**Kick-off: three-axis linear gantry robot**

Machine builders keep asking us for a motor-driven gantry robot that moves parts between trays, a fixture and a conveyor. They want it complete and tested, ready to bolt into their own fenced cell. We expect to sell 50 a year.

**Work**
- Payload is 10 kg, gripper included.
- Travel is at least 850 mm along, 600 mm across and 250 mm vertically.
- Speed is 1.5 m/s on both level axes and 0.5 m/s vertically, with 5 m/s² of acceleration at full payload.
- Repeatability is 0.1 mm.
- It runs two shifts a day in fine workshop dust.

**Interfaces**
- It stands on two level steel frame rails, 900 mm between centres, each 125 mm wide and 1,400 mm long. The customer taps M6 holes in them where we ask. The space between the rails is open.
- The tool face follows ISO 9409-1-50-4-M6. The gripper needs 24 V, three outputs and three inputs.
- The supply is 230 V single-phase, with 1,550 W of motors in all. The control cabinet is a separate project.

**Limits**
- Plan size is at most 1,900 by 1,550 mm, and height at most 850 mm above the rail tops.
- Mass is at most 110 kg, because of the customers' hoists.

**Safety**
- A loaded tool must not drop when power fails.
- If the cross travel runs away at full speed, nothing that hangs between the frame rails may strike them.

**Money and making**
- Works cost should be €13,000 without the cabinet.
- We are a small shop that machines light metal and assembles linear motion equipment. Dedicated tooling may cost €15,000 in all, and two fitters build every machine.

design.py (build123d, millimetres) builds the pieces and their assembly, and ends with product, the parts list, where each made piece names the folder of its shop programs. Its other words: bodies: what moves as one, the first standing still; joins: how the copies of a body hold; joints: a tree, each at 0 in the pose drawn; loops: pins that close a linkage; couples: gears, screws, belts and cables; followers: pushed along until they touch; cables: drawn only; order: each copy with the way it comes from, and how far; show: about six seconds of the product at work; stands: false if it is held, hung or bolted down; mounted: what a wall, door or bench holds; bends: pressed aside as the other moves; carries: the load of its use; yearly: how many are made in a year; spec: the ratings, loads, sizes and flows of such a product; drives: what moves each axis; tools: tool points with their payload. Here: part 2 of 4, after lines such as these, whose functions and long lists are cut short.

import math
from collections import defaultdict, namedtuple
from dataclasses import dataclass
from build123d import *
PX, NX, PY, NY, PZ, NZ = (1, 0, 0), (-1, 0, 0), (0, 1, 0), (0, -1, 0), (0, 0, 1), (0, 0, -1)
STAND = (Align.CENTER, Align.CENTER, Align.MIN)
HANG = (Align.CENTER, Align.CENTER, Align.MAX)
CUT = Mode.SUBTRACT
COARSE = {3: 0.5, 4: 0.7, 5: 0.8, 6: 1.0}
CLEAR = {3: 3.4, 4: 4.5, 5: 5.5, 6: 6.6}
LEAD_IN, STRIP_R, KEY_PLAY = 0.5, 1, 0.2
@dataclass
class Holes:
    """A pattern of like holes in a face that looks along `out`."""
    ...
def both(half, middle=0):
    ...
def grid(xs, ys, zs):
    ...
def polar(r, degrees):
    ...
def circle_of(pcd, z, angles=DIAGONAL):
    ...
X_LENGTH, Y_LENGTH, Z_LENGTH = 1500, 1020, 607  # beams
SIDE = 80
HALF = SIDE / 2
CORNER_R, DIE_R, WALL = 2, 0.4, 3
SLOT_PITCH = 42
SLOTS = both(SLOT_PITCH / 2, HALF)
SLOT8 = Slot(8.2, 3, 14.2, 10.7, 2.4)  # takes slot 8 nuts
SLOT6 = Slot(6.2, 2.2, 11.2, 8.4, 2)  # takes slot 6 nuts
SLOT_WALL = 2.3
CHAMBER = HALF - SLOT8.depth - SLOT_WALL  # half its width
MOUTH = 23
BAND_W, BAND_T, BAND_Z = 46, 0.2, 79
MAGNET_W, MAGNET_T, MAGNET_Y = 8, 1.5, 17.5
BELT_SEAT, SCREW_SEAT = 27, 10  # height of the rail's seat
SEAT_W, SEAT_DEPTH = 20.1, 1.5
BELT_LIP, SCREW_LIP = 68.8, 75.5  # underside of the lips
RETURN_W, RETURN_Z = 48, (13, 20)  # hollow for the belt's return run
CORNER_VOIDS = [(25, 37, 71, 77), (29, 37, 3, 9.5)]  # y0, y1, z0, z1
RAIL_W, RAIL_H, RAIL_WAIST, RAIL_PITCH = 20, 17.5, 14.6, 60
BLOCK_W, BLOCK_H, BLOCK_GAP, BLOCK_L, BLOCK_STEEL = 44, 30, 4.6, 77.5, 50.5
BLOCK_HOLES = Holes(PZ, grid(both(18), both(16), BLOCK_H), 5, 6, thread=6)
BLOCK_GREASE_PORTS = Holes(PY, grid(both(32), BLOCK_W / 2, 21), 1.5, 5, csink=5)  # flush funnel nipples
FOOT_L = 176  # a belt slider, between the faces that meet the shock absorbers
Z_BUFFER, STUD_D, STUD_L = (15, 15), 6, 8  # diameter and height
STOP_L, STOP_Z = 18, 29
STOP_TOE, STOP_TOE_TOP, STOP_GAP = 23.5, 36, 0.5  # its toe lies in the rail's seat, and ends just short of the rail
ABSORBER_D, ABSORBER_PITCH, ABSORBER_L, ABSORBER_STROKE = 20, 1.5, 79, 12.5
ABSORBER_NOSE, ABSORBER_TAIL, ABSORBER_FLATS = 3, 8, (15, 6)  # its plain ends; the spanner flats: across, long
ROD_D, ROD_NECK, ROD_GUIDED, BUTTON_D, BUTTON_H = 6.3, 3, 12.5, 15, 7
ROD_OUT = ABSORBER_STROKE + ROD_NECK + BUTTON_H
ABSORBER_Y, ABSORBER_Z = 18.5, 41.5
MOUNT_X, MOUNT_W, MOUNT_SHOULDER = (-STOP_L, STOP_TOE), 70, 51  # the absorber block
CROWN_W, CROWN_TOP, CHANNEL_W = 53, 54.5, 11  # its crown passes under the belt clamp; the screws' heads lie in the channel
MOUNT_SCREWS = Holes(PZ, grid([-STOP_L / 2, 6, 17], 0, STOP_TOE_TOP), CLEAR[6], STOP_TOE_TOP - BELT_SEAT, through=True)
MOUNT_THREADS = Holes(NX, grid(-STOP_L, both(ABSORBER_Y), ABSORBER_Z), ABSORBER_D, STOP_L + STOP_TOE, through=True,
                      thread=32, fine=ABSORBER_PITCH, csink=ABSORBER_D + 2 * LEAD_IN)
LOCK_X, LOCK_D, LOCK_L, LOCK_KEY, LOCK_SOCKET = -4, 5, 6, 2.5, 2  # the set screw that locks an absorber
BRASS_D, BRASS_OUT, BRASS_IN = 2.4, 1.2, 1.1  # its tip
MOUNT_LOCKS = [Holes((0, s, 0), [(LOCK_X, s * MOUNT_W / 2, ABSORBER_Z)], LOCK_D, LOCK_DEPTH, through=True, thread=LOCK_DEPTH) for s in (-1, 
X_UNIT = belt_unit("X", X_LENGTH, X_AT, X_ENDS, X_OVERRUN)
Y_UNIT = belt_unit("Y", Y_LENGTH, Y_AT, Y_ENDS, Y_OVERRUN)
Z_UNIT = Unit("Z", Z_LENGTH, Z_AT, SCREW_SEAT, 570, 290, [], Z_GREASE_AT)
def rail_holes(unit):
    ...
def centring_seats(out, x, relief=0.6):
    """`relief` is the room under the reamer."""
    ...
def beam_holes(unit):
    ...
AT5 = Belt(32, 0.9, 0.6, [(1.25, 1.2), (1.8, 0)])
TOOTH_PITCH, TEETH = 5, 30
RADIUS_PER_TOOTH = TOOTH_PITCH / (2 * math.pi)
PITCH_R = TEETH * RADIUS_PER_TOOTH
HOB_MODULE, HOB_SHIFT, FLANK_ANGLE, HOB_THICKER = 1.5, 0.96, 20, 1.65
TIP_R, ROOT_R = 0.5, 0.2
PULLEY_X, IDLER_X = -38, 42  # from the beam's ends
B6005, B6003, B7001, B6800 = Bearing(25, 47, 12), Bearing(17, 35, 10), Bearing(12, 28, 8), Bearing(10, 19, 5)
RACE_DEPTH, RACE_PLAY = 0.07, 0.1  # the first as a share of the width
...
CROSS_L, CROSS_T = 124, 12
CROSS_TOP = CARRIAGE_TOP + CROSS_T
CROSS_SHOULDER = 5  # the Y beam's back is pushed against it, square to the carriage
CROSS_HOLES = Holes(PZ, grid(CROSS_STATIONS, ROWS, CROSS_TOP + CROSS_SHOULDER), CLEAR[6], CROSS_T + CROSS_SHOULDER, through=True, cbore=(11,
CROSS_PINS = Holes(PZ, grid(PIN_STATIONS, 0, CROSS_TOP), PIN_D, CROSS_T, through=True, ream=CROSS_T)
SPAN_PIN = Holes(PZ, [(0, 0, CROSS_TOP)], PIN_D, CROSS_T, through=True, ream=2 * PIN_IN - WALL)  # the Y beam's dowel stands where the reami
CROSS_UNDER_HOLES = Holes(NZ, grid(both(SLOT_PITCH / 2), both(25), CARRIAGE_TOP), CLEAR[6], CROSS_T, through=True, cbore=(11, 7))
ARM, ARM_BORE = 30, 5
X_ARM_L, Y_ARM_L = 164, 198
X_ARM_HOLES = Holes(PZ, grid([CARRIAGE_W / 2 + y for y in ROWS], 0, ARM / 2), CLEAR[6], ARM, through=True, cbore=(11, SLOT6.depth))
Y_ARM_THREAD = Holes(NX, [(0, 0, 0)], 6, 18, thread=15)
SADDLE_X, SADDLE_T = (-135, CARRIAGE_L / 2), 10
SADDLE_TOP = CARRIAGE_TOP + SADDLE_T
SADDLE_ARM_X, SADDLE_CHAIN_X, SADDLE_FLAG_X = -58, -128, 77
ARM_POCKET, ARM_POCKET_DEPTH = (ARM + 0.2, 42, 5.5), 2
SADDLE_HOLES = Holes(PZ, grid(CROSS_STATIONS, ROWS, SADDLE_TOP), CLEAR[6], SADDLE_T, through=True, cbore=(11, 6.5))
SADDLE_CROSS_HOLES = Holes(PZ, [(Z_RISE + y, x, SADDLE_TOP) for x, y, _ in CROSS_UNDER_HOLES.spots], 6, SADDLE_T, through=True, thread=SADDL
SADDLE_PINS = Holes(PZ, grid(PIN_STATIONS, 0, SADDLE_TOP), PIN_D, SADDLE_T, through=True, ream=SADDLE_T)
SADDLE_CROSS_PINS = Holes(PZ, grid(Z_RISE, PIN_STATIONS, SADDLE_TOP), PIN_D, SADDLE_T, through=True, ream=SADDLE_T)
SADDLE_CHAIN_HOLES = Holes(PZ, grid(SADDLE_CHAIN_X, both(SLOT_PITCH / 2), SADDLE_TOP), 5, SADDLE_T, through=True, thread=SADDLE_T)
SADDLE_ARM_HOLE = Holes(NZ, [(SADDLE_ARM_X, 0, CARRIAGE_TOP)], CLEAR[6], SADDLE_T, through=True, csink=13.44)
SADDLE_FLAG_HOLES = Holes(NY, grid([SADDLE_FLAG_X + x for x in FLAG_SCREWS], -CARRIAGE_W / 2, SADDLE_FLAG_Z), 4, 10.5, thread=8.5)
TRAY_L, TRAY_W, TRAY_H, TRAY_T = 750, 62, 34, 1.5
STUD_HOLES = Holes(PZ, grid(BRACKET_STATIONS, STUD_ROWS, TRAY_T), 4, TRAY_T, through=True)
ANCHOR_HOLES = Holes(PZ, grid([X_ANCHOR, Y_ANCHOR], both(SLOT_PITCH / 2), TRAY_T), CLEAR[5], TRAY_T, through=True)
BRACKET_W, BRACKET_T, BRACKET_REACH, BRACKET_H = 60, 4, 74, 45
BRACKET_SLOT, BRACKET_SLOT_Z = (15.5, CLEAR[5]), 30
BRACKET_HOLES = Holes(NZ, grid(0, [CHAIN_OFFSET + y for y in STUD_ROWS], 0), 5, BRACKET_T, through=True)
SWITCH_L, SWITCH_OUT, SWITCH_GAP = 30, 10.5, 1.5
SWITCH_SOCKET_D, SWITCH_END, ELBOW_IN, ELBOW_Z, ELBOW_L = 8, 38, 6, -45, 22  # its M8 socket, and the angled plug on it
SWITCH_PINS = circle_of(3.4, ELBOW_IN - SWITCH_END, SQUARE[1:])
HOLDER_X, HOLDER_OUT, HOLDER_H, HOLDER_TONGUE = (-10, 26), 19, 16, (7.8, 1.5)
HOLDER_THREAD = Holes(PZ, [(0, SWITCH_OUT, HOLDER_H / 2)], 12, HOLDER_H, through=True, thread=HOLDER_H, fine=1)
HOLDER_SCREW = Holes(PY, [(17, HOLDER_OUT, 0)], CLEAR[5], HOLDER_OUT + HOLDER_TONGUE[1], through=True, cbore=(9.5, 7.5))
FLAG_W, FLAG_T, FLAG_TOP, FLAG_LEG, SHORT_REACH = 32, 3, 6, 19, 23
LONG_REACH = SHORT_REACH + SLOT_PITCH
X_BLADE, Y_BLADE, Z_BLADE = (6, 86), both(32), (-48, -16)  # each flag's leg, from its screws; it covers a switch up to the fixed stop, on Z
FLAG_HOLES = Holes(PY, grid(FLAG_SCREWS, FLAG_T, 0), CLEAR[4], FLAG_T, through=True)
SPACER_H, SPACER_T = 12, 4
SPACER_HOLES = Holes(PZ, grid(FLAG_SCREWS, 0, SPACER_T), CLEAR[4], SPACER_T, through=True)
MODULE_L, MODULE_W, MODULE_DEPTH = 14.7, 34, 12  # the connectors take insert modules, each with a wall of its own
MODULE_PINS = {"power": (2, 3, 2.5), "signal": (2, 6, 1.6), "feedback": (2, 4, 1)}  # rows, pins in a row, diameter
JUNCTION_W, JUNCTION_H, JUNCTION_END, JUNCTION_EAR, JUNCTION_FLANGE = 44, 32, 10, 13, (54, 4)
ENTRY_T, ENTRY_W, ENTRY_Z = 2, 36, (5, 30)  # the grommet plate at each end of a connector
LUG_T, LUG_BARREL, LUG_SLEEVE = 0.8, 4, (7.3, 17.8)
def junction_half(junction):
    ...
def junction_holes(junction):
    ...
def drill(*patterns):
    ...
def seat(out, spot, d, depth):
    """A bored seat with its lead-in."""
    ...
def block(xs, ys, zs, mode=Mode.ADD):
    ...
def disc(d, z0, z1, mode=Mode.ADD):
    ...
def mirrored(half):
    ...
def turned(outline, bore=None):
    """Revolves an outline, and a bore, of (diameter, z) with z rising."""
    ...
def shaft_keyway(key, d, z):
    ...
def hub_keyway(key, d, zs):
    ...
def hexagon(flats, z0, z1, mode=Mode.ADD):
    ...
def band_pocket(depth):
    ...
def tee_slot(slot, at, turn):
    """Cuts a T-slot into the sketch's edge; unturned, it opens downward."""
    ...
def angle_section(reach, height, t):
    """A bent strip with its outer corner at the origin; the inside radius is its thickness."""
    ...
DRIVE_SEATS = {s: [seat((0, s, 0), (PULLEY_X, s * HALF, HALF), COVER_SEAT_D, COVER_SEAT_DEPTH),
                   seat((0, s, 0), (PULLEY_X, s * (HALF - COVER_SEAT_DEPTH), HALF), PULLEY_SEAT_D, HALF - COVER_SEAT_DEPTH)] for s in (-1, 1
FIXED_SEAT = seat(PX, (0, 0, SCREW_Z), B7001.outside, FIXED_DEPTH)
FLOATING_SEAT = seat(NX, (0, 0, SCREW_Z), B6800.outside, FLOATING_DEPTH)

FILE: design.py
TOOL_SEAT = seat(PX, (TOOL_T, 0, HALF), *TOOL_RECESS)
GEAR_PLATE_SEAT = seat(PZ, (0, 0, GEAR_PLATE_T), Y_GEARBOX.pilot, Y_GEARBOX.pilot_l + 0.5)
ADAPTER_SEATS = [seat(PZ, (0, 0, ADAPTER_T), SERVO60.spigot, SPIGOT_DEPTH), seat(NZ, (0, 0, 0), REAR_PILOT[0], ADAPTER_T)]


# ================================================================ made pieces
def beam_section(unit):
    boss = SLOT8.width / 2 + SLOT_WALL
    low, high, wall = SLOTS[0] + boss, SLOTS[1] - boss, HALF - WALL
    floor = unit.seat + SEAT_DEPTH
    if unit is Z_UNIT:
        step, roof, lip = SLOT_PITCH / 2 - boss, SLOT8.depth + SLOT_WALL, SCREW_LIP
        chamber = [(step, floor), (step, roof), (CHAMBER, roof), (CHAMBER, low), (wall, low)]
    else:
        chamber, lip = [(wall, floor)], BELT_LIP
    inner, outer = both(MAGNET_W / 2 + 0.1, MAGNET_Y)
    chamber += [(wall, high), (CHAMBER, high), (CHAMBER, lip), (MOUTH / 2, lip), (MOUTH / 2, BAND_Z),
                (inner, BAND_Z), (inner, BAND_Z - MAGNET_T), (outer, BAND_Z - MAGNET_T), (outer, BAND_Z),
                (BAND_W / 2 + 0.5, BAND_Z), (BAND_W / 2 + 0.5, SIDE + 1)]
    with BuildSketch() as section:
        Rectangle(SIDE, SIDE, align=(Align.CENTER, Align.MIN))
        Polygon(*chamber, *[(-y, z) for y, z in chamber[::-1]], align=None, mode=CUT)
        for side in (-1, 1):
            for z in SLOTS:
                tee_slot(SLOT8, (side * HALF, z), side * 90)
        for y in both(SLOT_PITCH / 2) if unit is Z_UNIT else [0]:
            tee_slot(SLOT8, (y, 0), 0)
        if unit is not Z_UNIT:
            for y0, y1, z0, z1 in CORNER_VOIDS + [(0, RETURN_W / 2, *RETURN_Z)]:
                with Locations(*[(y, (z0 + z1) / 2) for y in both((y0 + y1) / 2)]):
                    Rectangle(y1 - y0, z1 - z0, mode=CUT)
        corners = section.vertices().sort_by_distance((0, HALF, 0))
        fillet(corners[:-4], DIE_R)
        fillet(section.vertices().sort_by_distance((0, HALF, 0))[-4:], CORNER_R)
    return section.sketch


def beam(unit):
    section = beam_section(unit)
    with BuildPart() as part:
        extrude(Plane.YZ * section, amount=unit.length, dir=PX)
        block((0, unit.length), both(SEAT_W / 2), (unit.seat, unit.seat + SEAT_DEPTH), CUT)
        drill(*beam_holes(unit))
    return part.part


def make_x_beam():
    return beam(X_UNIT)


def make_y_beam():
    return beam(Y_UNIT)


def make_z_beam():
    return beam(Z_UNIT)


def make_drive_box():
    with BuildPart() as part:
        block((-DRIVE_L, 0), both(HALF), (0, BOX_H))
        with BuildSketch(Plane.YZ):
            with Locations((0, HALF)):
                RectangleRounded(*DRIVE_POCKET)
        extrude(amount=-DRIVE_POCKET_DEPTH, mode=CUT)
        band_pocket(-DRIVE_BAND - BAR_ROOM)
        for side in (-1, 1):
            drill(*DRIVE_SEATS[side], *box_side_holes(side))
        drill(DRIVE_PORTS, DRIVE_DOWELS, DRIVE_BAND_HOLES)
    return part.part


def make_idler_box():
    with BuildPart() as part:
        block((0, IDLER_L), both(HALF), (0, BOX_H))
        with BuildSketch(Plane.YZ):
            with Locations((0, HALF)):
                RectangleRounded(*IDLER_POCKET)
        extrude(amount=IDLER_POCKET_DEPTH, mode=CUT)
        with BuildSketch(Plane.YZ):
            with Locations((0, HALF)):
                SlotOverall(*AXLE_SLOT)
        extrude(amount=AXLE_SLOT_DEPTH, mode=CUT)
        with BuildSketch(Plane.YZ):
            with Locations((0, ABSORBER_Z)):
                SlotCenterToCenter(2 * ABSORBER_Y, TAIL_RECESS_D)
        extrude(amount=TAIL_RECESS_DEPTH, mode=CUT)
        band_pocket(IDLER_BAND + BAR_ROOM)
        drill(IDLER_PORTS, IDLER_DOWELS, IDLER_BAND_HOLES, TENSION_HOLES, VACUUM_PORT)
    return part.part


def make_blind_cover():
    with BuildPart() as part:
        turned(COVER_OUTLINE)
        disc(COVER_RELIEF_D, -COVER_SPIGOT, 0, CUT)  # the spigot bears on the outer ring only
        drill(COVER_HOLES)
    return part.part


def make_open_cover():
    with BuildPart() as part:
        add(make_blind_cover())
        disc(COVER_BORE, 0, COVER_T, CUT)
    return part.part


def toothed_section():
    pressure, rolling = math.radians(FLANK_ANGLE), HOB_MODULE * TEETH / 2
    root, base = rolling + (HOB_SHIFT - 1.25) * HOB_MODULE, rolling * math.cos(pressure)
    gap = HOB_MODULE * (math.pi / 2 - 2 * HOB_SHIFT * math.tan(pressure)) + HOB_THICKER

    def flank(r, side):
        roll = math.acos(base / r)
        return polar(r, side * math.degrees(gap / (2 * rolling) + math.tan(roll) - roll - math.tan(pressure) + pressure))

    with BuildSketch() as groove:
        with BuildLine():
            for side in (-1, 1):
                Line(flank(root, side), flank(PITCH_R - AT5.land, side))
            ThreePointArc(flank(root, -1), (root, 0), flank(root, 1))
            Polyline(flank(PITCH_R - AT5.land, -1), (PITCH_R, 0), flank(PITCH_R - AT5.land, 1))
        make_face()
    with BuildSketch() as section:
        Circle(PULLEY_D / 2)
        with PolarLocations(0, TEETH):
            add(groove.sketch, mode=CUT)
        fillet(section.vertices().sort_by_distance((0, 0, 0))[2 * TEETH:], TIP_R)
        fillet(section.vertices().sort_by_distance((0, 0, 0))[:2 * TEETH], ROOT_R)
    return section.sketch


def pulley(outline, bore):
    section = toothed_section()
    with BuildPart() as part:
        extrude(section, amount=PULLEY_FACE / 2, both=True)
        disc(PULLEY_BORE, *both(PULLEY_END), CUT)
        turned([corner for corner in outline if corner[0] < PULLEY_D], bore)
        hub_keyway(KEY5, PULLEY_BORE, (bore[0][1], bore[-1][1]))
    return part.part


def make_drive_pulley():
    body = pulley(mirrored(PULLEY_HALF) + NOSE_OUTLINE, mirrored(PULLEY_BORE_HALF)[:2] + NOSE_BORE)
    with BuildPart() as part:
        add(body)
        block(both(NOSE_D), both(KEY5.side / 2), (NOSE_SLIT, NOSE_END), CUT)
    return part.part


def make_far_pulley():
    return pulley(mirrored(PULLEY_HALF), mirrored(PULLEY_BORE_HALF))


def make_idler():
    with BuildPart() as part:
        turned(mirrored(IDLER_HALF), mirrored(IDLER_BORE_HALF))
    return part.part


def make_idler_sleeve():
    with BuildPart() as part:
        turned(mirrored([(SLEEVE_D, SLEEVE_END)]), mirrored([(SLEEVE_BORE, SLEEVE_END)]))
    return part.part


def make_idler_axle():
    with BuildPart() as part:
        turned(mirrored([(AXLE_D, IDLER_END), (AXLE_GROOVE[0], IDLER_END), (AXLE_GROOVE[0], IDLER_END + AXLE_GROOVE[1]),
                         (AXLE_D, IDLER_END + AXLE_GROOVE[1])] + AXLE_HALF))
        drill(AXLE_HOLES)
    return part.part


def make_stub_shaft():
    with BuildPart() as part:
        turned(STUB_OUTLINE)
        for key, d, z in STUB_KEYS:
            shaft_keyway(key, d, z)
    return part.part


def make_connecting_shaft():
    with BuildPart() as part:
        turned(mirrored(SHAFT_HALF))
        for z in SHAFT_KEYS:
            shaft_keyway(KEY6, SHAFT_D, z)
    return part.part


def slider_section():
    half = [RAIL_WAY, (RAIL_WAY[0], SKIRT_Z[0]), (SKIRT_W, SKIRT_Z[0]), (SKIRT_W, SKIRT_Z[1]), (FOOT_W, SKIRT_Z[1]), (FOOT_W, FOOT_TOP),
            (NECK_W, FOOT_TOP), (NECK_W, CARRIAGE_Z), (WING_W, CARRIAGE_Z), (WING_W, WING_TOP + SKIM)]
    with BuildSketch() as section:
        Polygon(*[(w / 2, z) for w, z in half], *[(-w / 2, z) for w, z in half[::-1]], align=None)
        fillet(section.vertices().sort_by(lambda v: abs(v.X))[4:], DIE_R)
        fillet(section.vertices().sort_by(lambda v: abs(v.X))[:4], NECK_R)
    return section.sketch


def clamp_way(top):
    """Seen from the side, at both ends of a slider."""
    long = CLAMP_X[1] + 2 * CLAMP_WAY_R - CLAMP_WAY
    with BuildSketch(Plane.XZ) as way:
        with Locations(*[(x, (CLAMP_WAY_Z + top) / 2) for x in both(CLAMP_WAY + long / 2)]):
            RectangleRounded(long, top - CLAMP_WAY_Z, CLAMP_WAY_R)
    return way.sketch


def make_slider():
    section, under_tongue, beside_tongue = slider_section(), clamp_way(FOOT_TOP), clamp_way(PEDESTAL_Z)
    with BuildPart() as part:
        extrude(Plane.YZ * section, amount=CLAMP_X[1], both=True)
        block(both(WING_L / 2), both(WING_W / 2), (WING_TOP, WING_TOP + SKIM), CUT)
        for end in (-1, 1):
            block((end * WING_L / 2, end * CLAMP_X[1]), both(WING_W / 2), (PEDESTAL_Z, WING_TOP + SKIM), CUT)
            block((end * FOOT_L / 2, end * CLAMP_X[1]), both(SKIRT_W / 2), (SKIRT_Z[0], FOOT_TOP), CUT)
        extrude(under_tongue, amount=NECK_W / 2, both=True, mode=CUT)
        for side in (-1, 1):
            extrude(Pos(0, side * NECK_W / 2, 0) * beside_tongue, amount=FOOT_W, dir=(0, side, 0), mode=CUT)
        with BuildSketch(Plane.XY.offset(FOOT_TOP)):  # the belt holders' ribs slide into these
            with GridLocations(2 * CLAMP_X[1], 1, 2, 1):
                SlotCenterToCenter(2 * (CLAMP_X[1] - RIB_START), RIB_WAY_W)
        extrude(amount=RIB_TOP - FOOT_TOP, mode=CUT)
        with BuildSketch(Plane.XY.offset(SKIRT_Z[0])):
            RectangleRounded(*BLOCK_POCKET)
        extrude(amount=FOOT_Z - SKIRT_Z[0], mode=CUT)
        block(both(GREASE_WAY[0] / 2), both(SKIRT_W / 2), (SKIRT_Z[0], GREASE_WAY[1]), CUT)
        drill(ACCESS_HOLES, SLIDER_SCREWS, WING_HOLES, WING_DOWELS, SLIDER_RAMP_HOLES, TONGUE_HOLES)
    return part.part


def make_z_slider():
    with BuildPart() as part:
        block(both(Z_FOOT_L / 2), both(Z_FOOT_W / 2), (Z_FOOT_Z, Z_FOOT_TOP))
        block(both(Z_FOOT_L / 2), (-Z_FOOT_W / 2, -BLOCK_W / 2), (Z_FOOT_Z - Z_SHOULDER, Z_FOOT_Z))
        block(both(Z_FOOT_L / 2), both(NECK_W / 2), (Z_FOOT_TOP, PEDESTAL_Z))
        block(both(WING_L / 2), both(NECK_W / 2), (PEDESTAL_Z, CARRIAGE_Z))
        block(both(WING_L / 2), both(WING_W / 2), (CARRIAGE_Z, WING_TOP))
        drill(Z_SLIDER_BORE, Z_SLIDER_NUT_HOLES, Z_SLIDER_SCREWS, DRIVER_HOLES, WING_HOLES, WING_DOWELS, SLIDER_RAMP_HOLES, LUBE_INLET, LUBE_WAY)
    return part.part


def make_belt_clamp():
    floor, deep = CLAMP_GROOVE
    with BuildPart() as part:
        block(CLAMP_X, both(FOOT_W / 2), (CLAMP_Z, CLAMP_SHOULDER))
        block(CLAMP_X, both(AT5.width / 2), (CLAMP_SHOULDER, BELT_LAND_Z))
        with BuildSketch(Plane.XZ):
            with Locations(*[(x, BELT_LAND_Z - deep / 2) for x in CLAMP_GROOVES]):
                Trapezoid(floor + 2 * deep * math.tan(math.radians(CLAMP_FLANK)), deep, 90 - CLAMP_FLANK, rotation=180)
        extrude(amount=AT5.width / 2, both=True, mode=CUT)
        drill(CLAMP_HOLES)
    return part.part


def make_belt_holder():
    with BuildPart() as part:
        block(CLAMP_X, both(FOOT_W / 2), BACKER_Z)
        block(CLAMP_X, both(BELT_WAY_W / 2), (BACKER_Z[0], BACKER_ROOF), CUT)
        block((RIB_START, CLAMP_X[1]), both(RIB_W / 2), (BACKER_Z[1], RIB_TOP))
        drill(BACKER_HOLES, RIB_HOLES)
    return part.part


def make_absorber_block():
    """Its toe lies in the rail's seat, and its face toward +x is the fixed stop."""
    with BuildPart() as part:
        block(MOUNT_X, both(MOUNT_W / 2), (STOP_Z, MOUNT_SHOULDER))
        block(MOUNT_X, both(CROWN_W / 2), (MOUNT_SHOULDER, CROWN_TOP))
        block(MOUNT_X, both(RAIL_W / 2), (BELT_SEAT, STOP_Z))
        block(MOUNT_X, both(CHANNEL_W / 2), (STOP_TOE_TOP, CROWN_TOP), CUT)
        drill(MOUNT_SCREWS, MOUNT_THREADS, *MOUNT_LOCKS)
    return part.part


def make_carriage_plate():
    with BuildPart() as part:
        block(both(CARRIAGE_L / 2), both(CARRIAGE_W / 2), (CARRIAGE_Z, CARRIAGE_TOP))
        block(both(CARRIAGE_L / 2), both((WING_W + WING_PLAY) / 2), (CARRIAGE_Z, WING_TOP), CUT)
        block(both(CARRIAGE_L / 2), both(BAND_WAY_W / 2), (WING_TOP, BAND_WAY_TOP), CUT)
        drill(CARRIAGE_HOLES, CARRIAGE_SCREWS, CARRIAGE_DOWELS, CARRIAGE_PINS, CARRIAGE_FLAG_HOLES, *CARRIAGE_END_HOLES)
    return part.part


def make_band_ramp():
    with BuildPart() as part:
        with BuildSketch(Plane.XZ):
            Polygon(*RAMP_OUTLINE, align=None)
        extrude(amount=NECK_W / 2, both=True)
        drill(RAMP_HOLE)
    return part.part


def make_carriage_cover():
    lip_l, lip_w, lip_z = CAP_LIP
    with BuildPart() as part:
        with BuildSketch(Plane.XZ) as section:
            Polygon(*CAP_OUTLINE, align=None)
            fillet(section.vertices().sort_by_distance(CAP_WAIST)[0], CAP_BLEND)
        extrude(amount=CARRIAGE_W / 2, both=True)
        block((CAP_L - lip_l, CAP_L), both(lip_w / 2), (lip_z, CAP_Z))
        with BuildSketch(Plane.YZ):  # the band rises through this
            with Locations((0, CAP_Z)):
                RectangleRounded(CAP_WAY_W, 2 * (CAP_WAY_TOP - CAP_Z), CAP_WAY_R)
        extrude(amount=CAP_L - lip_l, mode=CUT)
        drill(CAP_HOLES)
    return part.part


def make_band_bar():
    with BuildPart() as part:
        with BuildSketch():
            RectangleRounded(BAR_W, BAR_L, STRIP_R)
        extrude(amount=BAR_T)
        chamfer(part.edges().group_by(Axis.Z)[-1], LEAD_IN)
        block(both(BAR_W / 2), both(BAR_FOOT[0] / 2), (-BAR_FOOT[1], 0))
        drill(BAR_HOLES)
    return part.part

def make_foot_clamp():
    length, width, height, radius = FOOT_CLAMP
    with BuildPart() as part:
        block(both(length / 2), (0, width), (0, height))
        fillet(part.edges().filter_by(Axis.Z).group_by(Axis.Y)[-1], radius)
        block(both(length / 2), (-SLOT8.lip, 0), (FOOT_CLAMP_LIP, height))
        block(both(length / 2), (0, FOOT_CLAMP_HEEL), (0, FOOT_CLAMP_DRAW), CUT)
        drill(FOOT_CLAMP_HOLES)
    return part.part


def make_cross_plate():
    with BuildPart() as part:
        with BuildSketch(Plane.XY.offset(CARRIAGE_TOP)):
            RectangleRounded(CROSS_L, CARRIAGE_W, CORNER_R)
        extrude(amount=CROSS_T + CROSS_SHOULDER)
        block((-HALF, CROSS_L / 2), both(CARRIAGE_W / 2), (CROSS_TOP, CROSS_TOP + CROSS_SHOULDER), CUT)
        drill(CROSS_HOLES, CROSS_UNDER_HOLES, CROSS_PINS, SPAN_PIN)
    return part.part


def make_saddle_plate():
    with BuildPart() as part:
        block(SADDLE_X, both(CARRIAGE_W / 2), (CARRIAGE_TOP, SADDLE_TOP))
        fillet(part.edges().filter_by(Axis.Z), CORNER_R)
        with BuildSketch(Plane.XY.offset(SADDLE_TOP)):
            with Locations((SADDLE_ARM_X, 0)):
                RectangleRounded(*ARM_POCKET)
        extrude(amount=-ARM_POCKET_DEPTH, mode=CUT)
        drill(SADDLE_HOLES, SADDLE_CROSS_HOLES, SADDLE_PINS, SADDLE_CROSS_PINS, SADDLE_CHAIN_HOLES, SADDLE_ARM_HOLE, SADDLE_FLAG_HOLES)
    return part.part


def make_gearbox_plate():
    with BuildPart() as part:
        block(GEAR_PLATE_X, GEAR_PLATE_Y, (0, GEAR_PLATE_T))
        fillet(part.edges().filter_by(Axis.Z), CORNER_R)
        disc(GEAR_PLATE_SPIGOT[0], -GEAR_PLATE_SPIGOT[1], 0)
        chamfer(part.edges().group_by(Axis.Z)[0], LEAD_IN)
        disc(GEAR_PLATE_BORE, -GEAR_PLATE_SPIGOT[1], GEAR_PLATE_T, CUT)
        drill(GEAR_PLATE_SEAT, GEAR_PLATE_HOLES, GEAR_PLATE_SCREWS, GEAR_PLATE_KEYHOLE)
    return part.part


def make_motor_adapter():
    with BuildPart() as part:
        with BuildSketch():
            RectangleRounded(ADAPTER_SIDE, ADAPTER_SIDE, ADAPTER_R)
        extrude(amount=ADAPTER_T)
        drill(*ADAPTER_SEATS, ADAPTER_SCREWS, ADAPTER_MOTOR_HOLES, ADAPTER_SIDE_HOLES, ADAPTER_KEYHOLE)
    return part.part


def make_motor_bell():
    with BuildPart() as part:
        turned(BELL_OUTLINE, BELL_BORE)
        drill(BELL_SCREWS, BELL_MOTOR_HOLES, BELL_RING_HOLES, BELL_KEYHOLE)
    return part.part


def make_motor_ring():
    with BuildPart() as part:
        turned(RING_OUTLINE, RING_BORE)
        drill(RING_HOLES, RING_SCREWS)
    return part.part


def make_head_plate():
    with BuildPart() as part:
        block((-HEAD_T, 0), HEAD_Y, HEAD_Z)
        fillet(part.edges().filter_by(Axis.X), HEAD_R)
        with Locations(Plane((0, 0, SCREW_Z), z_dir=NX)):
            disc(HEAD_BORE, 0, HEAD_T, CUT)
        with BuildSketch(Plane.YZ):  # the gearbox's pilot slides in this to tension the belt
            with Locations((Z_DRIVE_Y, HALF)):
                SlotCenterToCenter(2 * Z_TENSION, Z_GEARBOX.pilot)
        extrude(amount=-PILOT_SLOT_DEPTH, mode=CUT)
        with Locations(Plane((0, Z_DRIVE_Y, HALF), z_dir=NX)):
            disc(HEAD_BORE, 0, HEAD_T, CUT)
        band_pocket(-HEAD_BAND - BAR_ROOM)
        drill(FIXED_SEAT, HEAD_PORTS, HEAD_HOOD_HOLES, HEAD_GEARBOX_HOLES, HEAD_COVER_HOLES, HEAD_KEYHOLES, HEAD_BAND_HOLES, centring_seats(PX, 0))
    return part.part


def make_bearing_cover():
    with BuildPart() as part:
        with BuildSketch(Plane.YZ.offset(FIXED_GAP)):
            with Locations((0, SCREW_Z)):
                RectangleRounded(*FIXED_COVER)
        extrude(amount=FIXED_COVER_TOP - FIXED_GAP)
        with Locations(Plane((0, 0, SCREW_Z), z_dir=PX)):
            disc(FIXED_SPIGOT_D, -FIXED_AT, FIXED_GAP)
            chamfer(part.edges().group_by(Axis.X)[0], LEAD_IN)
            disc(FIXED_RELIEF_D, -FIXED_AT, FIXED_GAP, CUT)  # the spigot bears on the outer ring only
            disc(RING_BUFFER[0], FIXED_GAP, FIXED_COVER_TOP, CUT)
        drill(FIXED_COVER_HOLES, FIXED_COVER_KEYHOLES)
    return part.part


def make_belt_cover():
    with BuildPart() as part:
        block((-HEAD_T - HOOD_H, -HEAD_T), HEAD_Y, HEAD_Z)
        fillet(part.edges().filter_by(Axis.X), HEAD_R)
        chamfer(part.edges().group_by(Axis.X)[0], HOOD_EDGE)
        with BuildSketch(Plane.YZ.offset(-HEAD_T)):
            for end, radius in (((Z_DRIVE_Y, HALF), HOOD_WIDE_R), ((0, SCREW_Z), HOOD_POCKET_R)):
                line = Vector(*HOOD_WIDE_END) - Vector(*end)
                with Locations(Vector(*end) + line / 2):
                    SlotCenterToCenter(line.length, 2 * radius, rotation=math.degrees(math.atan2(line.Y, line.X)))
        extrude(amount=-HOOD_POCKET_DEPTH, mode=CUT)
        with BuildSketch(Plane.YZ.offset(-HEAD_T)):  # room for the gearbox's screws
            with Locations((Z_DRIVE_Y, HALF)):
                RectangleRounded(*HOOD_RELIEF)
        extrude(amount=-HOOD_RELIEF_DEPTH, mode=CUT)
        drill(HOOD_HOLES)
    return part.part


def make_tool_plate():
    with BuildPart() as part:
        block((0, TOOL_T), both(HALF), (0, BOX_H))
        fillet(part.edges().filter_by(Axis.X), CORNER_R)
        band_pocket(TOOL_BAND + BAR_ROOM)
        with BuildSketch(Plane.YZ):
            with Locations((WIRE_POCKET_Y, SLOTS[0])):
                SlotOverall(*WIRE_POCKET[::-1], rotation=90)
        extrude(amount=WIRE_POCKET_DEPTH, mode=CUT)
        drill(FLOATING_SEAT, TOOL_SEAT, TOOL_PORTS, TOOL_HOLES, TOOL_DOWEL, TOOL_SOCKET, TOOL_BUFFERS, TOOL_BAND_HOLES, centring_seats(NX, 0))
    return part.part


def arm_section():
    with BuildSketch() as section:
        Rectangle(ARM, ARM)
        for turn in (0, 90, 180, 270):
            tee_slot(SLOT6, polar(ARM / 2, turn - 90), turn)
        fillet(section.vertices().sort_by_distance((0, 0, 0))[:-4], DIE_R)
        fillet(section.vertices().sort_by_distance((0, 0, 0))[-4:], CORNER_R)
        Circle(ARM_BORE / 2, mode=CUT)
        with GridLocations(20.5, 20.5, 2, 2):
            RectangleRounded(5.5, 5.5, 1, mode=CUT)
    return section.sketch


def make_x_chain_arm():
    section = arm_section()
    with BuildPart() as part:
        extrude(Plane.YZ * section, amount=X_ARM_L, dir=PX)
        drill(X_ARM_HOLES)
    return part.part


def make_y_chain_arm():
    section = arm_section()
    with BuildPart() as part:
        extrude(Plane.YZ * section, amount=Y_ARM_L, dir=PX)
        drill(Y_ARM_THREAD)
    return part.part


def make_chain_tray():
    section = Pos(-TRAY_W / 2, 0) * angle_section(TRAY_W / 2, TRAY_H, TRAY_T)
    with BuildPart() as part:
        extrude(Plane.YZ * section, amount=TRAY_L, dir=PX)
        mirror(about=Plane.XZ)
        drill(STUD_HOLES, ANCHOR_HOLES)
    return part.part


def make_tray_bracket():
    section = angle_section(BRACKET_REACH, BRACKET_H, BRACKET_T)
    with BuildPart() as part:
        extrude(Plane.YZ * section, amount=BRACKET_W / 2, both=True)
        with BuildSketch(Plane.XZ):
            with Locations((0, BRACKET_SLOT_Z)):
                SlotOverall(*BRACKET_SLOT, rotation=90)
        extrude(amount=-BRACKET_T, mode=CUT)
        drill(BRACKET_HOLES)
    return part.part


def make_switch_holder():
    with BuildPart() as part:
        block(HOLDER_X, (0, HOLDER_OUT), both(HOLDER_H / 2))
        block(HOLDER_X, (-HOLDER_TONGUE[1], 0), both(HOLDER_TONGUE[0] / 2))
        drill(HOLDER_THREAD, HOLDER_SCREW)
    return part.part


def flag_span(blade):
    return min(blade[0], -FLAG_W / 2), max(blade[1], FLAG_W / 2)


def flag(reach, blade):
    """An angle that hangs `reach` below its screws; `blade` is where it begins and ends."""
    section = Pos(0, -reach) * angle_section(FLAG_LEG, reach + FLAG_TOP, FLAG_T)
    with BuildPart() as part:
        extrude(Plane.YZ.offset(blade[0]) * section, amount=blade[1] - blade[0], dir=PX)
        block(flag_span(blade), (0, FLAG_T), both(FLAG_TOP))
        drill(FLAG_HOLES)
    return part.part


def make_x_flag():
    return flag(SHORT_REACH, X_BLADE)


def make_y_flag():
    return flag(LONG_REACH, Y_BLADE)


def make_z_flag():
    return flag(SHORT_REACH, Z_BLADE)


def make_flag_spacer():
    with BuildPart() as part:
        with BuildSketch():
            RectangleRounded(FLAG_W, SPACER_H, STRIP_R)
        extrude(amount=SPACER_T)
        drill(SPACER_HOLES)
    return part.part


# ================================================================ bought pieces
HEADS = {"ISO4762": {3: (5.5, 2.5), 4: (7, 3), 5: (8.5, 4), 6: (10, 5)},  # head diameter, key
         "ISO7380": {5: (9.5, 3), 6: (10.5, 4)}, "ISO10642": {3: (6.72, 2), 4: (8.96, 2.5), 5: (11.2, 3), 6: (13.44, 4)}, "ISO4026": {5: (5, 2.5)}}


def make_screw(standard, d, length):
    head, key = HEADS[standard][d]
    tip = [(0.76 * d, -length), (d, 0.12 * d - length)]
    outline = {"ISO4762": [(d, 0), (head, 0), (head, 0.9 * d), (0.9 * head, d)],
               "ISO7380": [(d, 0), (head, 0), (head, 0.08 * d), (0.9 * head, 0.22 * d), (0.4 * head, 0.55 * d)],
               "ISO10642": [(d, (d - head) / 2), (head, 0)], "ISO4026": [(d, 0)]}[standard]
    with BuildPart() as part:
        turned(tip + outline)
        hexagon(key, outline[-1][1] - 0.45 * d, outline[-1][1], CUT)
    return part.part


def make_nut(d, flats, height):
    with BuildPart() as part:
        hexagon(flats, 0, height)
        disc(d, 0, height, CUT)
    return part.part


def make_lock_nut(d, flats, steel, height):
    with BuildPart() as part:
        hexagon(flats, 0, steel)
        turned([(0.94 * flats, steel), (0.8 * flats, height)])
        disc(d, 0, height, CUT)
    return part.part


def make_bolt(d, length, flats, head):
    with BuildPart() as part:
        hexagon(flats, 0, head)
        turned([(0.76 * d, -length), (d, 0.12 * d - length), (d, 0)])
    return part.part


def make_ring(bore, outside, height):
    with BuildPart() as part:
        disc(outside, 0, height)
        disc(bore, 0, height, CUT)
    return part.part


def race_d(b):
    return b.bore + 0.32 * (b.outside - b.bore)


def make_inner_ring(b):
    with BuildPart() as part:
        add(make_ring(b.bore, race_d(b), b.width))
        chamfer(part.edges().filter_by(GeomType.CIRCLE).group_by(SortBy.RADIUS)[0], 0.3)
        with Locations((0, 0, b.width / 2)):
            Torus(race_d(b) / 2, RACE_DEPTH * b.width)
    return part.part


def make_outer_ring(b):
    with BuildPart() as part:
        add(make_ring(race_d(b) + RACE_PLAY, b.outside, b.width))
        chamfer(part.edges().filter_by(GeomType.CIRCLE).group_by(SortBy.RADIUS)[-1], 0.3)
        with Locations((0, 0, b.width / 2)):
            Torus(race_d(b) / 2, RACE_DEPTH * b.width + RACE_PLAY / 2, mode=CUT)
    return part.part


def make_dowel(d, length):
    with BuildPart() as part:
        disc(d, 0, length)
        chamfer(part.edges().filter_by(GeomType.CIRCLE), 0.1 * d)
    return part.part


def make_stud():
    with BuildPart() as part:
        disc(4, 0, 12)
    return part.part


def make_key(key):
    with BuildPart() as part:
        with BuildSketch():
            SlotOverall(key.length, key.side)
        extrude(amount=key.side)
        chamfer(part.edges().filter_by(Plane.XY), 0.3 if key.side > 3 else 0.2)
    return part.part


def make_shaft_circlip():
    """DIN 471, 17 x 1."""
    inner, lug, back, hole, wide, gap = AXLE_GROOVE[0] / 2, 3.8, 2.3, 1.7, 3.4, 3.3
    across, downward = (gap + wide) / 2, (Align.CENTER, Align.MAX)
    with BuildPart() as part:
        with BuildSketch() as flat:
            with Locations((0, 0.2 * back)):
                Circle(inner + 0.8 * back)
            with Locations(*grid(both(across), -0.6 * inner, 0)):
                Rectangle(wide, inner + lug, align=downward)
            Circle(inner + lug, mode=Mode.INTERSECT)
            Circle(inner, mode=CUT)
            Rectangle(gap, inner + 2 * lug, align=downward, mode=CUT)
            fillet(flat.vertices(), 0.15 * back)
            with Locations(*grid(both(across), -math.sqrt((inner + lug - hole) ** 2 - across ** 2), 0)):
                Circle(hole / 2, mode=CUT)
        extrude(amount=1)
    return part.part


def make_clamp_collar():
    with BuildPart() as part:
        turned(mirrored([(COLLAR_D, COLLAR_W / 2 - LEAD_IN), (COLLAR_D - 1, COLLAR_W / 2)]), mirrored([(NOSE_D, COLLAR_W / 2)]))
        block((-COLLAR_D / 2, 0), both(COLLAR_SLIT / 2), both(COLLAR_W / 2), CUT)
        drill(COLLAR_SCREW, COLLAR_THREAD)
    return part.part


def make_grease_nipple():
    """DIN 3405 A, M6."""
    with BuildPart() as part:
        hexagon(7, 0, 3)
        disc(LUBE_INLET.d, -5.5, 0)
        drill(Holes(PZ, [(0, 0, 3)], 2, 8.5, through=True, csink=5))
    return part.part


def make_slot_nut(slot, d):
    length, end, width, thick, edge, neck, rib, ball = {SLOT8: (22, 8, 13.5, 6.4, 4, 7.8, 1.2, 3.5), SLOT6: (17, 6, 10.6, 5, 3.2, 5.9, 0.9, 3)}[slot]
    half = [(width / 2 - thick + edge, -thick), (width / 2, -edge), (width / 2, -0.3), (width / 2 - 0.3, 0), (neck / 2, 0), (neck / 2, rib)]
    with BuildPart() as part:
        with BuildSketch(Plane.YZ.offset(-end)):
            Polygon(*half, *[(-y, z) for y, z in half[::-1]], align=None)
        extrude(amount=length)
        with Locations((length - end - ball / 2 - 0.6, 0, ball / 2 + slot.lip - slot.depth)):
            Sphere(ball / 2)  # sprung, on the slot's floor
        disc(d, -thick, rib, CUT)
    return part.part


def make_port_plug():
    with BuildPart() as part:
        turned([(11.3, -12), (G14_D, -11), (G14_D, -2), (11, -2), (11, 0), (18, 0), (18, 2.5), (17, 3)])
        hexagon(6, -4, 3, CUT)
    return part.part


def make_grease_plug():
    with BuildPart() as part:
        turned([(20.9, -9), (22.8, -3.8), (21.9, -3), (21.9, 0), (26.5, 0), (26.5, 1.2), (20, 1.5)])
        disc(19.4, -9, 0, CUT)
        with PolarLocations(11, 6):
            block(both(3), both(1), (-9, -0.8), CUT)  # between its fingers
    return part.part


def make_buffer(d, height):
    with BuildPart() as part:
        turned([(STUD_D, -STUD_L), (STUD_D, 0), (d, 0), (d, height - 0.2 * d), (0.8 * d, height)])
    return part.part


def make_absorber_body():
    across, long = ABSORBER_FLATS
    with BuildPart() as part:
        disc(ABSORBER_D - 2 * ABSORBER_PITCH, -ABSORBER_L, 0)
        disc(ABSORBER_D, ABSORBER_TAIL - ABSORBER_L, -ABSORBER_NOSE)
        for side in (-1, 1):
            block(both(ABSORBER_D / 2), (side * across / 2, side * ABSORBER_D / 2), (-ABSORBER_L, long - ABSORBER_L), CUT)
        disc(ROD_D + 0.2, -ROD_GUIDED - ABSORBER_STROKE, 0, CUT)
    return part.part


def make_absorber_rod():
    """Drawn out, in its body's frame."""
    with BuildPart() as part:
        disc(ROD_D, -ROD_GUIDED, ROD_OUT - BUTTON_H)
        disc(BUTTON_D, ROD_OUT - BUTTON_H, ROD_OUT)
        chamfer(part.edges().group_by(Axis.Z)[-1], 2)
    return part.part


def make_tipped_set_screw():
    """Its brass tip ends on z = 0."""
    with BuildPart() as part:
        disc(LOCK_D, BRASS_OUT, LOCK_L)
        chamfer(part.edges().filter_by(GeomType.CIRCLE), 0.6 * COARSE[LOCK_D])
        disc(BRASS_D, BRASS_OUT, BRASS_OUT + BRASS_IN, CUT)
        hexagon(LOCK_KEY, LOCK_L - LOCK_SOCKET, LOCK_L, CUT)
    return part.part


def make_brass_tip():
    with BuildPart() as part:
        disc(BRASS_D, 0, BRASS_OUT + BRASS_IN)
        chamfer(part.edges().sort_by(Axis.Z)[0], 0.2)
    return part.part


def make_standoff(length):
    with BuildPart() as part:
        hexagon(10, 0, length)
        disc(STUD_D, -STUD_L, 0)
        disc(STUD_D, length - POST_THREAD, length, CUT)
    return part.part


def rail_bar(length, play):
    w, n, h = RAIL_W / 2 + play, RAIL_WAIST / 2 + play, RAIL_H
    half = [(w, -play), (w, h * 0.45), (n, h * 0.58), (n, h * 0.68), (w, h * 0.8), (w, h * 0.95 + play), (w - h * 0.05, h + play)]
    with BuildPart() as part:
        with BuildSketch(Plane.YZ):
            Polygon(*half, *[(-y, z) for y, z in half[::-1]], align=None)
        extrude(amount=length / 2, both=True)
    return part.part


def make_rail(unit):
    with BuildPart() as part:
        add(rail_bar(unit.rail, 0))
        drill(rail_holes(unit))
    return part.part


def make_ball_block():
    with BuildPart() as part:
        block(both(BLOCK_STEEL / 2), both(BLOCK_W / 2), (BLOCK_GAP, BLOCK_H))
        block(both(BLOCK_L / 2), both(BLOCK_W / 2 - 0.7), (BLOCK_GAP, BLOCK_H - 1.3))  # ball returns and end seals
        add(rail_bar(BLOCK_L, 0.15), mode=CUT)
        drill(BLOCK_HOLES, BLOCK_GREASE_PORTS)
    return part.part


def make_magnet_strip(unit):
    with BuildPart() as part:
        block((0, unit.length), both(MAGNET_W / 2), (-MAGNET_T, 0))
        chamfer(part.edges().filter_by(Axis.X).group_by(Axis.Z)[0], 0.3)
    return part.part


def make_band(unit, first, last):
    """Flat strip, drawn as the carriage and the bars lift it; first and last are its screws' distances beyond the beam."""
    def end(screw, inward):
        return [(screw - inward * CLEAR[3], BAND_Z + BAND_LIFT), (screw + inward * BAR_W / 2, BAND_Z + BAND_LIFT), (screw + inward * 2 * BAR_W, BAND_Z),
                (unit.at - inward * BAND_LANDS, BAND_Z), (unit.at - inward * BAND_CREST, BAND_CREST_Z)]

    under = end(-first, 1) + end(unit.length + last, -1)[::-1]
    with BuildPart() as part:
        with BuildSketch(Plane.XZ):
            Polygon(*under, *[(x, z + BAND_T) for x, z in under[::-1]], align=None)
        extrude(amount=BAND_W / 2, both=True)
        with BuildSketch(Plane.XY.offset(BAND_Z + BAND_LIFT)):  # its forked ends slide past the loosened screws
            with Locations(*grid([-first - 2, unit.length + last + 2], both(BAND_SCREW_Y), 0)):
                SlotCenterToCenter(6, CLEAR[3])
        extrude(amount=BAND_T, mode=CUT)
    return part.part


def make_belt(belt, teeth, centres, phase=0):
    """Round two pulleys with these teeth, at x = 0 and x = centres. One tooth lies `phase` beyond the far side of the first."""
    r0, r1 = (count * RADIUS_PER_TOOTH for count in teeth)
    wrap = math.acos((r1 - r0) / centres)  # half of it, on the first pulley
    straight = centres * math.sin(wrap)
    length = 2 * (r0 * wrap + straight + r1 * (math.pi - wrap))

    def point(s, h):
        s = math.remainder(s, length)
        run = min(max(abs(s) - r0 * wrap, 0), straight)
        if run < straight:
            a = (abs(s) - run) / r0
            x, y = run * math.sin(wrap) - (r0 + h) * math.cos(a), run * math.cos(wrap) + (r0 + h) * math.sin(a)
        else:
            a = (length / 2 - abs(s)) / r1
            x, y = centres + (r1 + h) * math.cos(a), (r1 + h) * math.sin(a)
        return x, math.copysign(y, s)

    tooth = [(-u, depth) for u, depth in belt.tooth[::-1]] + belt.tooth
    inside = [point(phase + k * TOOTH_PITCH + u, -belt.land - depth) for k in range(round(length / TOOTH_PITCH)) for u, depth in tooth]
    with BuildLine() as back:
        first = ThreePointArc(*[point(s, belt.back) for s in (-r0 * wrap, 0, r0 * wrap)])
        second = ThreePointArc(*[point(s, belt.back) for s in (r0 * wrap + straight, length / 2, -r0 * wrap - straight)])
        Line(first @ 1, second @ 0)
        Line(second @ 1, first @ 0)
    loop = Pos(0, 0, -belt.width / 2) * Face(back.wire(), [Wire.make_polygon(inside)])
    with BuildPart() as part:
        extrude(loop, amount=belt.width, dir=PZ)
    return part.part


def belt_phase(unit):
    """How far the teeth have run on round the drive pulley."""
    return (unit.at - PULLEY_X + CLAMP_START) % TOOTH_PITCH


def make_long_belt(unit):
    """Cut from the roll: it ends in the two clamps."""
    loop = make_belt(AT5, (TEETH, TEETH), unit.length + IDLER_X - PULLEY_X, belt_phase(unit))
    with BuildPart() as part:
        add(loop)
        block(both(CLAMP_START, unit.at - PULLEY_X), (0, HALF), both(AT5.width), CUT)
    return part.part


def set_screw_hole(wheel):
    wall = (wheel.hub - wheel.bore) / 2
    return Holes(PX, [(wheel.hub / 2, 0, Z_PULLEY_HUB / 2)], 5, wall, thread=wall)


def make_z_pulley(wheel):
    tip = wheel.teeth * RADIUS_PER_TOOTH - AT5.land
    (floor, deep), (mouth, _) = AT5.tooth
    with BuildPart() as part:
        with BuildSketch(Plane.XY.offset(Z_PULLEY_HUB)):
            Circle(tip)
            with PolarLocations(math.sqrt((tip - deep) ** 2 - floor ** 2), wheel.teeth, 90):
                Polygon((0, -floor), (2 * deep, floor - 2 * mouth), (2 * deep, 2 * mouth - floor), (0, floor), align=None, mode=CUT)
        extrude(amount=Z_PULLEY_L - Z_PULLEY_HUB)
        disc(wheel.hub, 0, Z_PULLEY_HUB)
        if wheel.flange:
            for z in (Z_PULLEY_HUB, Z_PULLEY_L - 1):
                disc(wheel.flange, z, z + 1)
        disc(wheel.bore, 0, Z_PULLEY_L, CUT)
        hub_keyway(wheel.key, wheel.bore, (0, Z_PULLEY_L))
        drill(set_screw_hole(wheel))
    return part.part


def make_ball_screw():
    """z = 0 is the beam's upper end."""
    with BuildPart() as part:
        disc(SCREW_D, -Z_LENGTH, FIXED_AT)
        disc(B6800.bore + 0.01, -Z_LENGTH - B6800.width, -Z_LENGTH)  # m5
        disc(B7001.bore, FIXED_AT, Z_PULLEY_AT)
        disc(SCREW_END_D, Z_PULLEY_AT, Z_PULLEY_AT + Z_PULLEY_L)
        ends = part.edges().filter_by(GeomType.CIRCLE).sort_by(Axis.Z)
        chamfer([ends[0], ends[-1]], LEAD_IN)
        shaft_keyway(KEY3, SCREW_END_D, SCREW_KEY_AT)
    return part.part


def make_ball_nut():
    with BuildPart() as part:
        with BuildSketch():
            Circle(NUT_FLANGE / 2)
            Rectangle(NUT_FLANGE, NUT_FLATS, mode=Mode.INTERSECT)
        extrude(amount=NUT_FLANGE_T)
        disc(NUT_D, 0, NUT_L)
        disc(NUT_PILOT[0], -NUT_PILOT[1], 0)
        disc(SCREW_D, -NUT_PILOT[1], NUT_L, CUT)
        port = Vector(LUBE_Y, SCREW_Z - LUBE_Z)  # for grease, from the flange's face to the balls
        drill(NUT_HOLES, Holes(NZ, [port], LUBE_D, NUT_FLANGE_T / 2 + 2), Holes(port, [port + (0, 0, NUT_FLANGE_T / 2)], 2, port.length))
    return part.part


def make_bearing_nut():
    with BuildPart() as part:
        turned([(16.5, 0), (LOCK_NUT_D, 1), (LOCK_NUT_D, LOCK_NUT_T)])
        disc(B7001.bore, 0, LOCK_NUT_T, CUT)
        with PolarLocations(LOCK_NUT_D / 2, 4):
            Box(4, 3, LOCK_NUT_T, align=STAND, mode=CUT)
    return part.part


def jaws(angle, count):
    """The sectors that a coupling's jaws take up."""
    with BuildSketch() as sectors:
        with PolarLocations(0, count, 45):
            Polygon((0, 0), polar(COUPLING_D, -angle / 2), polar(COUPLING_D, angle / 2), align=None)
        Circle(COUPLING_D / 2, mode=Mode.INTERSECT)
        Circle(14, mode=CUT)
    return sectors.sketch


def make_coupling_hub():
    sectors = Pos(0, 0, HUB_L) * jaws(JAW_ANGLE, 2)
    with BuildPart() as part:
        turned([(COUPLING_D - 2, 0), (COUPLING_D, 1), (COUPLING_D, HUB_L)], [(SHAFT_D, 0), (SHAFT_D, HUB_L)])
        extrude(sectors, amount=SPIDER_L - 2, dir=PZ)
        hub_keyway(KEY6, SHAFT_D, (0, HUB_L))
        block((-COUPLING_D / 2, 0), both(1), (0, 21), CUT)  # the clamp's slits
        block((-COUPLING_D / 2, 0), both(COUPLING_D / 2), (20, 21), CUT)
        drill(HUB_SCREW, HUB_THREAD)
    return part.part


def make_coupling_spider():
    sectors = jaws(JAW_ANGLE, 4)
    with BuildPart() as part:
        disc(COUPLING_D - 1, 2, SPIDER_L - 2)
        extrude(sectors, amount=SPIDER_L, dir=PZ, mode=CUT)
        disc(27, 0, SPIDER_L)
    return part.part

def make_gear_housing(gearbox):
    """z = 0 is its output face."""
    with BuildPart() as part:
        disc(GEARBOX_D, 0, GEARBOX_L)
        disc(gearbox.pilot - 0.03, -gearbox.pilot_l, 0)
        disc(REAR_PILOT[0] - 0.03, GEARBOX_L, GEARBOX_L + REAR_PILOT[1])
        if gearbox is X_GEARBOX:
            with BuildSketch():
                RectangleRounded(X_FLANGE[0], X_FLANGE[0], X_FLANGE[2])
            extrude(amount=X_FLANGE[1])
            block((0, GEARBOX_D / 2 + LEAD_IN), both(NAME_PAD[0] / 2), NAME_PAD[1])
            with Locations(*X_COLLAR_KEYHOLE.places()):
                Cylinder(COLLAR_KEYHOLE_D / 2 + 1.5, X_COLLAR_KEYHOLE.depth, align=HANG)
            disc(COLLAR_ROOM, -gearbox.pilot_l, gearbox.shoulder, CUT)  # its flange is a lantern round the collar
            drill(X_FLANGE_HOLES, X_COLLAR_KEYHOLE, Holes((*polar(1, -70), 0), [(*polar(GEARBOX_D / 2, -70), 56)], 9, 2))  # the grease plug's recess
        else:
            drill(gearbox_front_holes(gearbox))
        disc(25.05, -gearbox.pilot_l, 24, CUT)
        disc(RING_D, 24, 47, CUT)
        disc(34.05, 47, GEARBOX_L + REAR_PILOT[1], CUT)
        drill(GEARBOX_REAR_HOLES)
    return part.part


def make_planet_carrier(gearbox):
    sun = RING_D / (gearbox.ratio - 1)
    with BuildPart() as part:
        turned([(PULLEY_BORE - 1, -gearbox.shaft_l), (PULLEY_BORE, LEAD_IN - gearbox.shaft_l), (PULLEY_BORE, gearbox.shoulder),
                (25, gearbox.shoulder), (25, 24.1), (RING_D - 2, 24.1), (RING_D - 2, 32)])
        with PolarLocations((RING_D + sun) / 4, 3):
            disc((RING_D - sun) / 2 - 0.4, 32, 46.9)  # planets, at their pitch circles
        shaft_keyway(KEY5, PULLEY_BORE, KEY_FROM_END - gearbox.shaft_l)
    return part.part


def make_sun_shaft(gearbox):
    motor_face, ring_d = GEARBOX_L + gearbox.adapter, gearbox.servo.shaft + 2 * SUN_RING_WALL
    ring = both(SUN_RING_W / 2, GEARBOX_L + gearbox.clamp)
    with BuildPart() as part:
        disc(RING_D / (gearbox.ratio - 1), 32.2, 47.1)
        disc(34, 47.1, ring[0])
        disc(ring_d, *ring)
        disc(gearbox.servo.shaft, motor_face - gearbox.servo.shaft_l - 1, motor_face, CUT)
        block(both(SUN_SLIT / 2), (0, ring_d), ring, CUT)  # the slits of its clamp ring
        block(both(ring_d), (0, ring_d), (ring[0] - 1, ring[0]), CUT)
        drill(*sun_screw_holes(gearbox))
    return part.part


def servo_holes(servo):
    return Holes(PZ, circle_of(servo.pcd, servo.flange), CLEAR[servo.screw], servo.flange, through=True)


def servo_section(servo):
    with BuildSketch() as section:
        Rectangle(servo.side, servo.side)
        with GridLocations(servo.side, servo.side, 2, 2):
            RectangleRounded(2 * servo.notch, 2 * servo.notch, servo.screw, mode=CUT)
        chamfer([v for v in section.vertices() if max(abs(v.X), abs(v.Y)) > servo.side / 2 - 0.01], 2)
    return section.sketch


def make_motor_flange(servo):
    """z = 0 is its mounting face; the shaft points to -z."""
    with BuildPart() as part:
        with BuildSketch():
            RectangleRounded(servo.side, servo.side, servo.screw)
        extrude(amount=servo.flange)
        disc(servo.spigot - 0.03, -3, 0)
        disc(servo.shaft + 0.05, -3, servo.flange, CUT)
        drill(servo_holes(servo))
    return part.part


def make_motor_stator(servo):
    section = Pos(0, 0, servo.flange) * servo_section(servo)
    with BuildPart() as part:
        extrude(section, amount=servo.body - servo.flange, dir=PZ)
        disc(0.55 * servo.side, servo.flange, servo.body - 30, CUT)
        disc(0.75 * servo.side, servo.body - 30, servo.body - 8, CUT)  # room for a brake
        disc(servo.shaft + 0.05, servo.body - 8, servo.body, CUT)
        if servo is SERVO85:
            drill(CAP_THREADS)
    return part.part


def make_motor_rotor(servo):
    with BuildPart() as part:
        disc(servo.shaft, -servo.shaft_l, servo.body + 6)
        disc(0.55 * servo.side - 1, servo.flange + 0.1, servo.body - 32)
    return part.part


def make_motor_cap(servo):
    section = Pos(0, 0, servo.body) * servo_section(servo)
    with BuildPart() as part:
        extrude(section, amount=servo.length - servo.body, dir=PZ)
        chamfer(part.edges().group_by(Axis.Z)[-1], 1.5)
        disc(38, servo.body, servo.body + 9, CUT)
        if servo is SERVO85:
            with BuildSketch(Plane.XY.offset(servo.length)):
                Rectangle(servo.side, servo.side)
                RegularPolygon(CAP_DIAMOND, 4, mode=CUT)
            extrude(amount=-CAP_RAISED, mode=CUT)
            drill(CAP_SCREW_HOLES)
        else:
            with Locations((0, 0, servo.length)):
                Box(*CAP_RECESS, align=HANG, mode=CUT)
    return part.part


def make_rating_plate(servo):
    long, thick, margin = RATING_PLATE
    with BuildPart() as part:
        with BuildSketch(Plane.XZ.offset(servo.side / 2)):
            with Locations((0, servo.body - margin - long / 2)):
                RectangleRounded(servo.side - 2 * (servo.notch + margin), long, 1)
        extrude(amount=thick)
    return part.part


def make_connector_box():
    """x = 0 lies on the motor; the power and feedback sockets point to -z."""
    high, wide, long = CONNECTOR_BOX
    with BuildPart() as part:
        block((0, high), both(wide / 2), (0, long))
        chamfer(part.edges().filter_by(Axis.X), 3)
        chamfer(part.edges().group_by(Axis.X)[-1], 1.5)
        with BuildSketch(Plane.YZ.offset(high - BOX_LID)):  # the lid's seam
            with Locations((0, long / 2)):
                Rectangle(wide, long)
                RectangleRounded(wide - 1, long - 1, 5, mode=CUT)
        extrude(amount=0.5, mode=CUT)
        with BuildSketch(Plane.YZ):
            with Locations((0, long / 2)):
                RectangleRounded(wide + 2 * BOX_FOOT, long + 2 * BOX_FOOT, 4)
        extrude(amount=2 * BOX_FOOT)
        block((0, high - BOX_LID), both(wide / 2 + BOX_FOOT), both(BOX_RIB / 2, 0.7 * long))
        with BuildSketch(Plane.XY.offset(BOX_RIB)):  # the nose that carries the sockets
            with Locations((SOCKETS[0], 0)):
                RectangleRounded(2 * (high - SOCKETS[0] - 2), wide + 2 * BOX_FOOT, 4)
        extrude(amount=BOX_RIB + BOX_NOSE, dir=NZ, taper=10)
        for socket, coding in zip(grid(*SOCKETS, 0), (FEEDBACK_CODING, POWER_CODING)):
            with Locations(socket):
                disc(SOCKET_D, -SOCKET_L, 0)
                disc(12, -SOCKET_L, -BOX_NOSE, CUT)
                with Locations(*[Rot(0, 0, angle) for angle in coding.angles]):
                    block((5, 7), both(coding.width / 2), (-SOCKET_L, -BOX_NOSE))
    return part.part


def make_motor_plug(coding):
    with BuildPart() as part:
        turned([(12, -PLUG_END), (17, 10 - PLUG_END), (17, -26), (21.6, -25), (21.6, -10)])
        disc(SOCKET_D, -SOCKET_L, -10, CUT)
        disc(11.8, -SOCKET_L, -10)
        with Locations(*[Rot(0, 0, angle) for angle in coding.angles]):
            block((4.9, 7), both(coding.width / 2 + 0.1), (-SOCKET_L, -10), CUT)
    return part.part


def make_switch():
    with BuildPart() as part:
        disc(HOLDER_THREAD.d, -SWITCH_L, 0)
        chamfer(part.edges().filter_by(GeomType.CIRCLE), 0.6)
        disc(SWITCH_SOCKET_D, -SWITCH_END, -SWITCH_L)
        disc(5.6, -SWITCH_END, ELBOW_IN + 0.5 - SWITCH_END, CUT)
        with Locations(*SWITCH_PINS):
            disc(1, -4.5, 0.5)
    return part.part


def make_switch_plug():
    """In its switch's frame; the lead leaves along +x."""
    with BuildPart() as part:
        turned([(7, ELBOW_Z - 4.5), (9, ELBOW_Z - 3.5), (9, -SWITCH_END - 2), (10, -SWITCH_END - 2), (10, ELBOW_IN - SWITCH_END)])
        with Locations(Plane((0, 0, ELBOW_Z), z_dir=PX)):
            Cone(4, 2.5, ELBOW_L, align=STAND)
        disc(SWITCH_SOCKET_D, -SWITCH_END, ELBOW_IN - SWITCH_END, CUT)
        disc(5.4, -SWITCH_END, ELBOW_IN - SWITCH_END)
        drill(Holes(PZ, SWITCH_PINS, 1.1, 5))
    return part.part


def make_tool_socket():
    with BuildPart() as part:
        turned([(TOOL_SOCKET.d, -SOCKET_IN), (TOOL_SOCKET.d, 0), (11, 0), (11, SOCKET_OUT)])
        disc(6.5, -4, SOCKET_OUT, CUT)
        disc(5, -4, 2.5)
        drill(Holes(PZ, circle_of(3.4, 2.5, range(45, 360, 45)) + [(0, 0, 2.5)], 0.6, 5))
    return part.part


def make_base_connector(junction):
    long, count = 2 * junction_half(junction), len(junction.modules)
    with BuildPart() as part:
        for length, wide, high in ((long + 2 * JUNCTION_EAR, *JUNCTION_FLANGE), (long, JUNCTION_W, JUNCTION_H)):
            with BuildSketch():
                RectangleRounded(length, wide, 4)
            extrude(amount=high)
        with BuildSketch(Plane.XY.offset(JUNCTION_H)):  # keyed bays with pins, so that the cabinet's live plug has the sockets
            for k, module in enumerate(junction.modules):
                rows, pins, d = MODULE_PINS[module]
                with Locations(((k - (count - 1) / 2) * MODULE_L, 0)):
                    Trapezoid(MODULE_W, MODULE_L - 2, 82, rotation=90)
                    with GridLocations(MODULE_L / 2 - 1, 0.8 * MODULE_W / pins, rows, pins):
                        Circle(d / 2, mode=CUT)
        extrude(amount=-MODULE_DEPTH, mode=CUT)
        drill(junction_holes(junction))
    return part.part


def make_cable_entry():
    with BuildPart() as part:
        block((0, ENTRY_T), both(ENTRY_W / 2), ENTRY_Z)
        fillet(part.edges().filter_by(Axis.X), CORNER_R)
    return part.part


def make_earth_lug():
    """The wire leaves along +x."""
    with BuildPart() as part:
        disc(9.5, 0, LUG_T)
        block((0, LUG_SLEEVE[0]), both(1.7), (0, LUG_T))
        disc(5.3, 0, LUG_T, CUT)
        with Locations(Plane((0, 0, LUG_BARREL / 2), z_dir=PX)):
            disc(LUG_BARREL + 0.9, *LUG_SLEEVE)
            disc(LUG_BARREL - 2 * LUG_T, *LUG_SLEEVE, CUT)
            disc(LUG_BARREL, LUG_SLEEVE[0] + 4, LUG_SLEEVE[1], CUT)
    return part.part
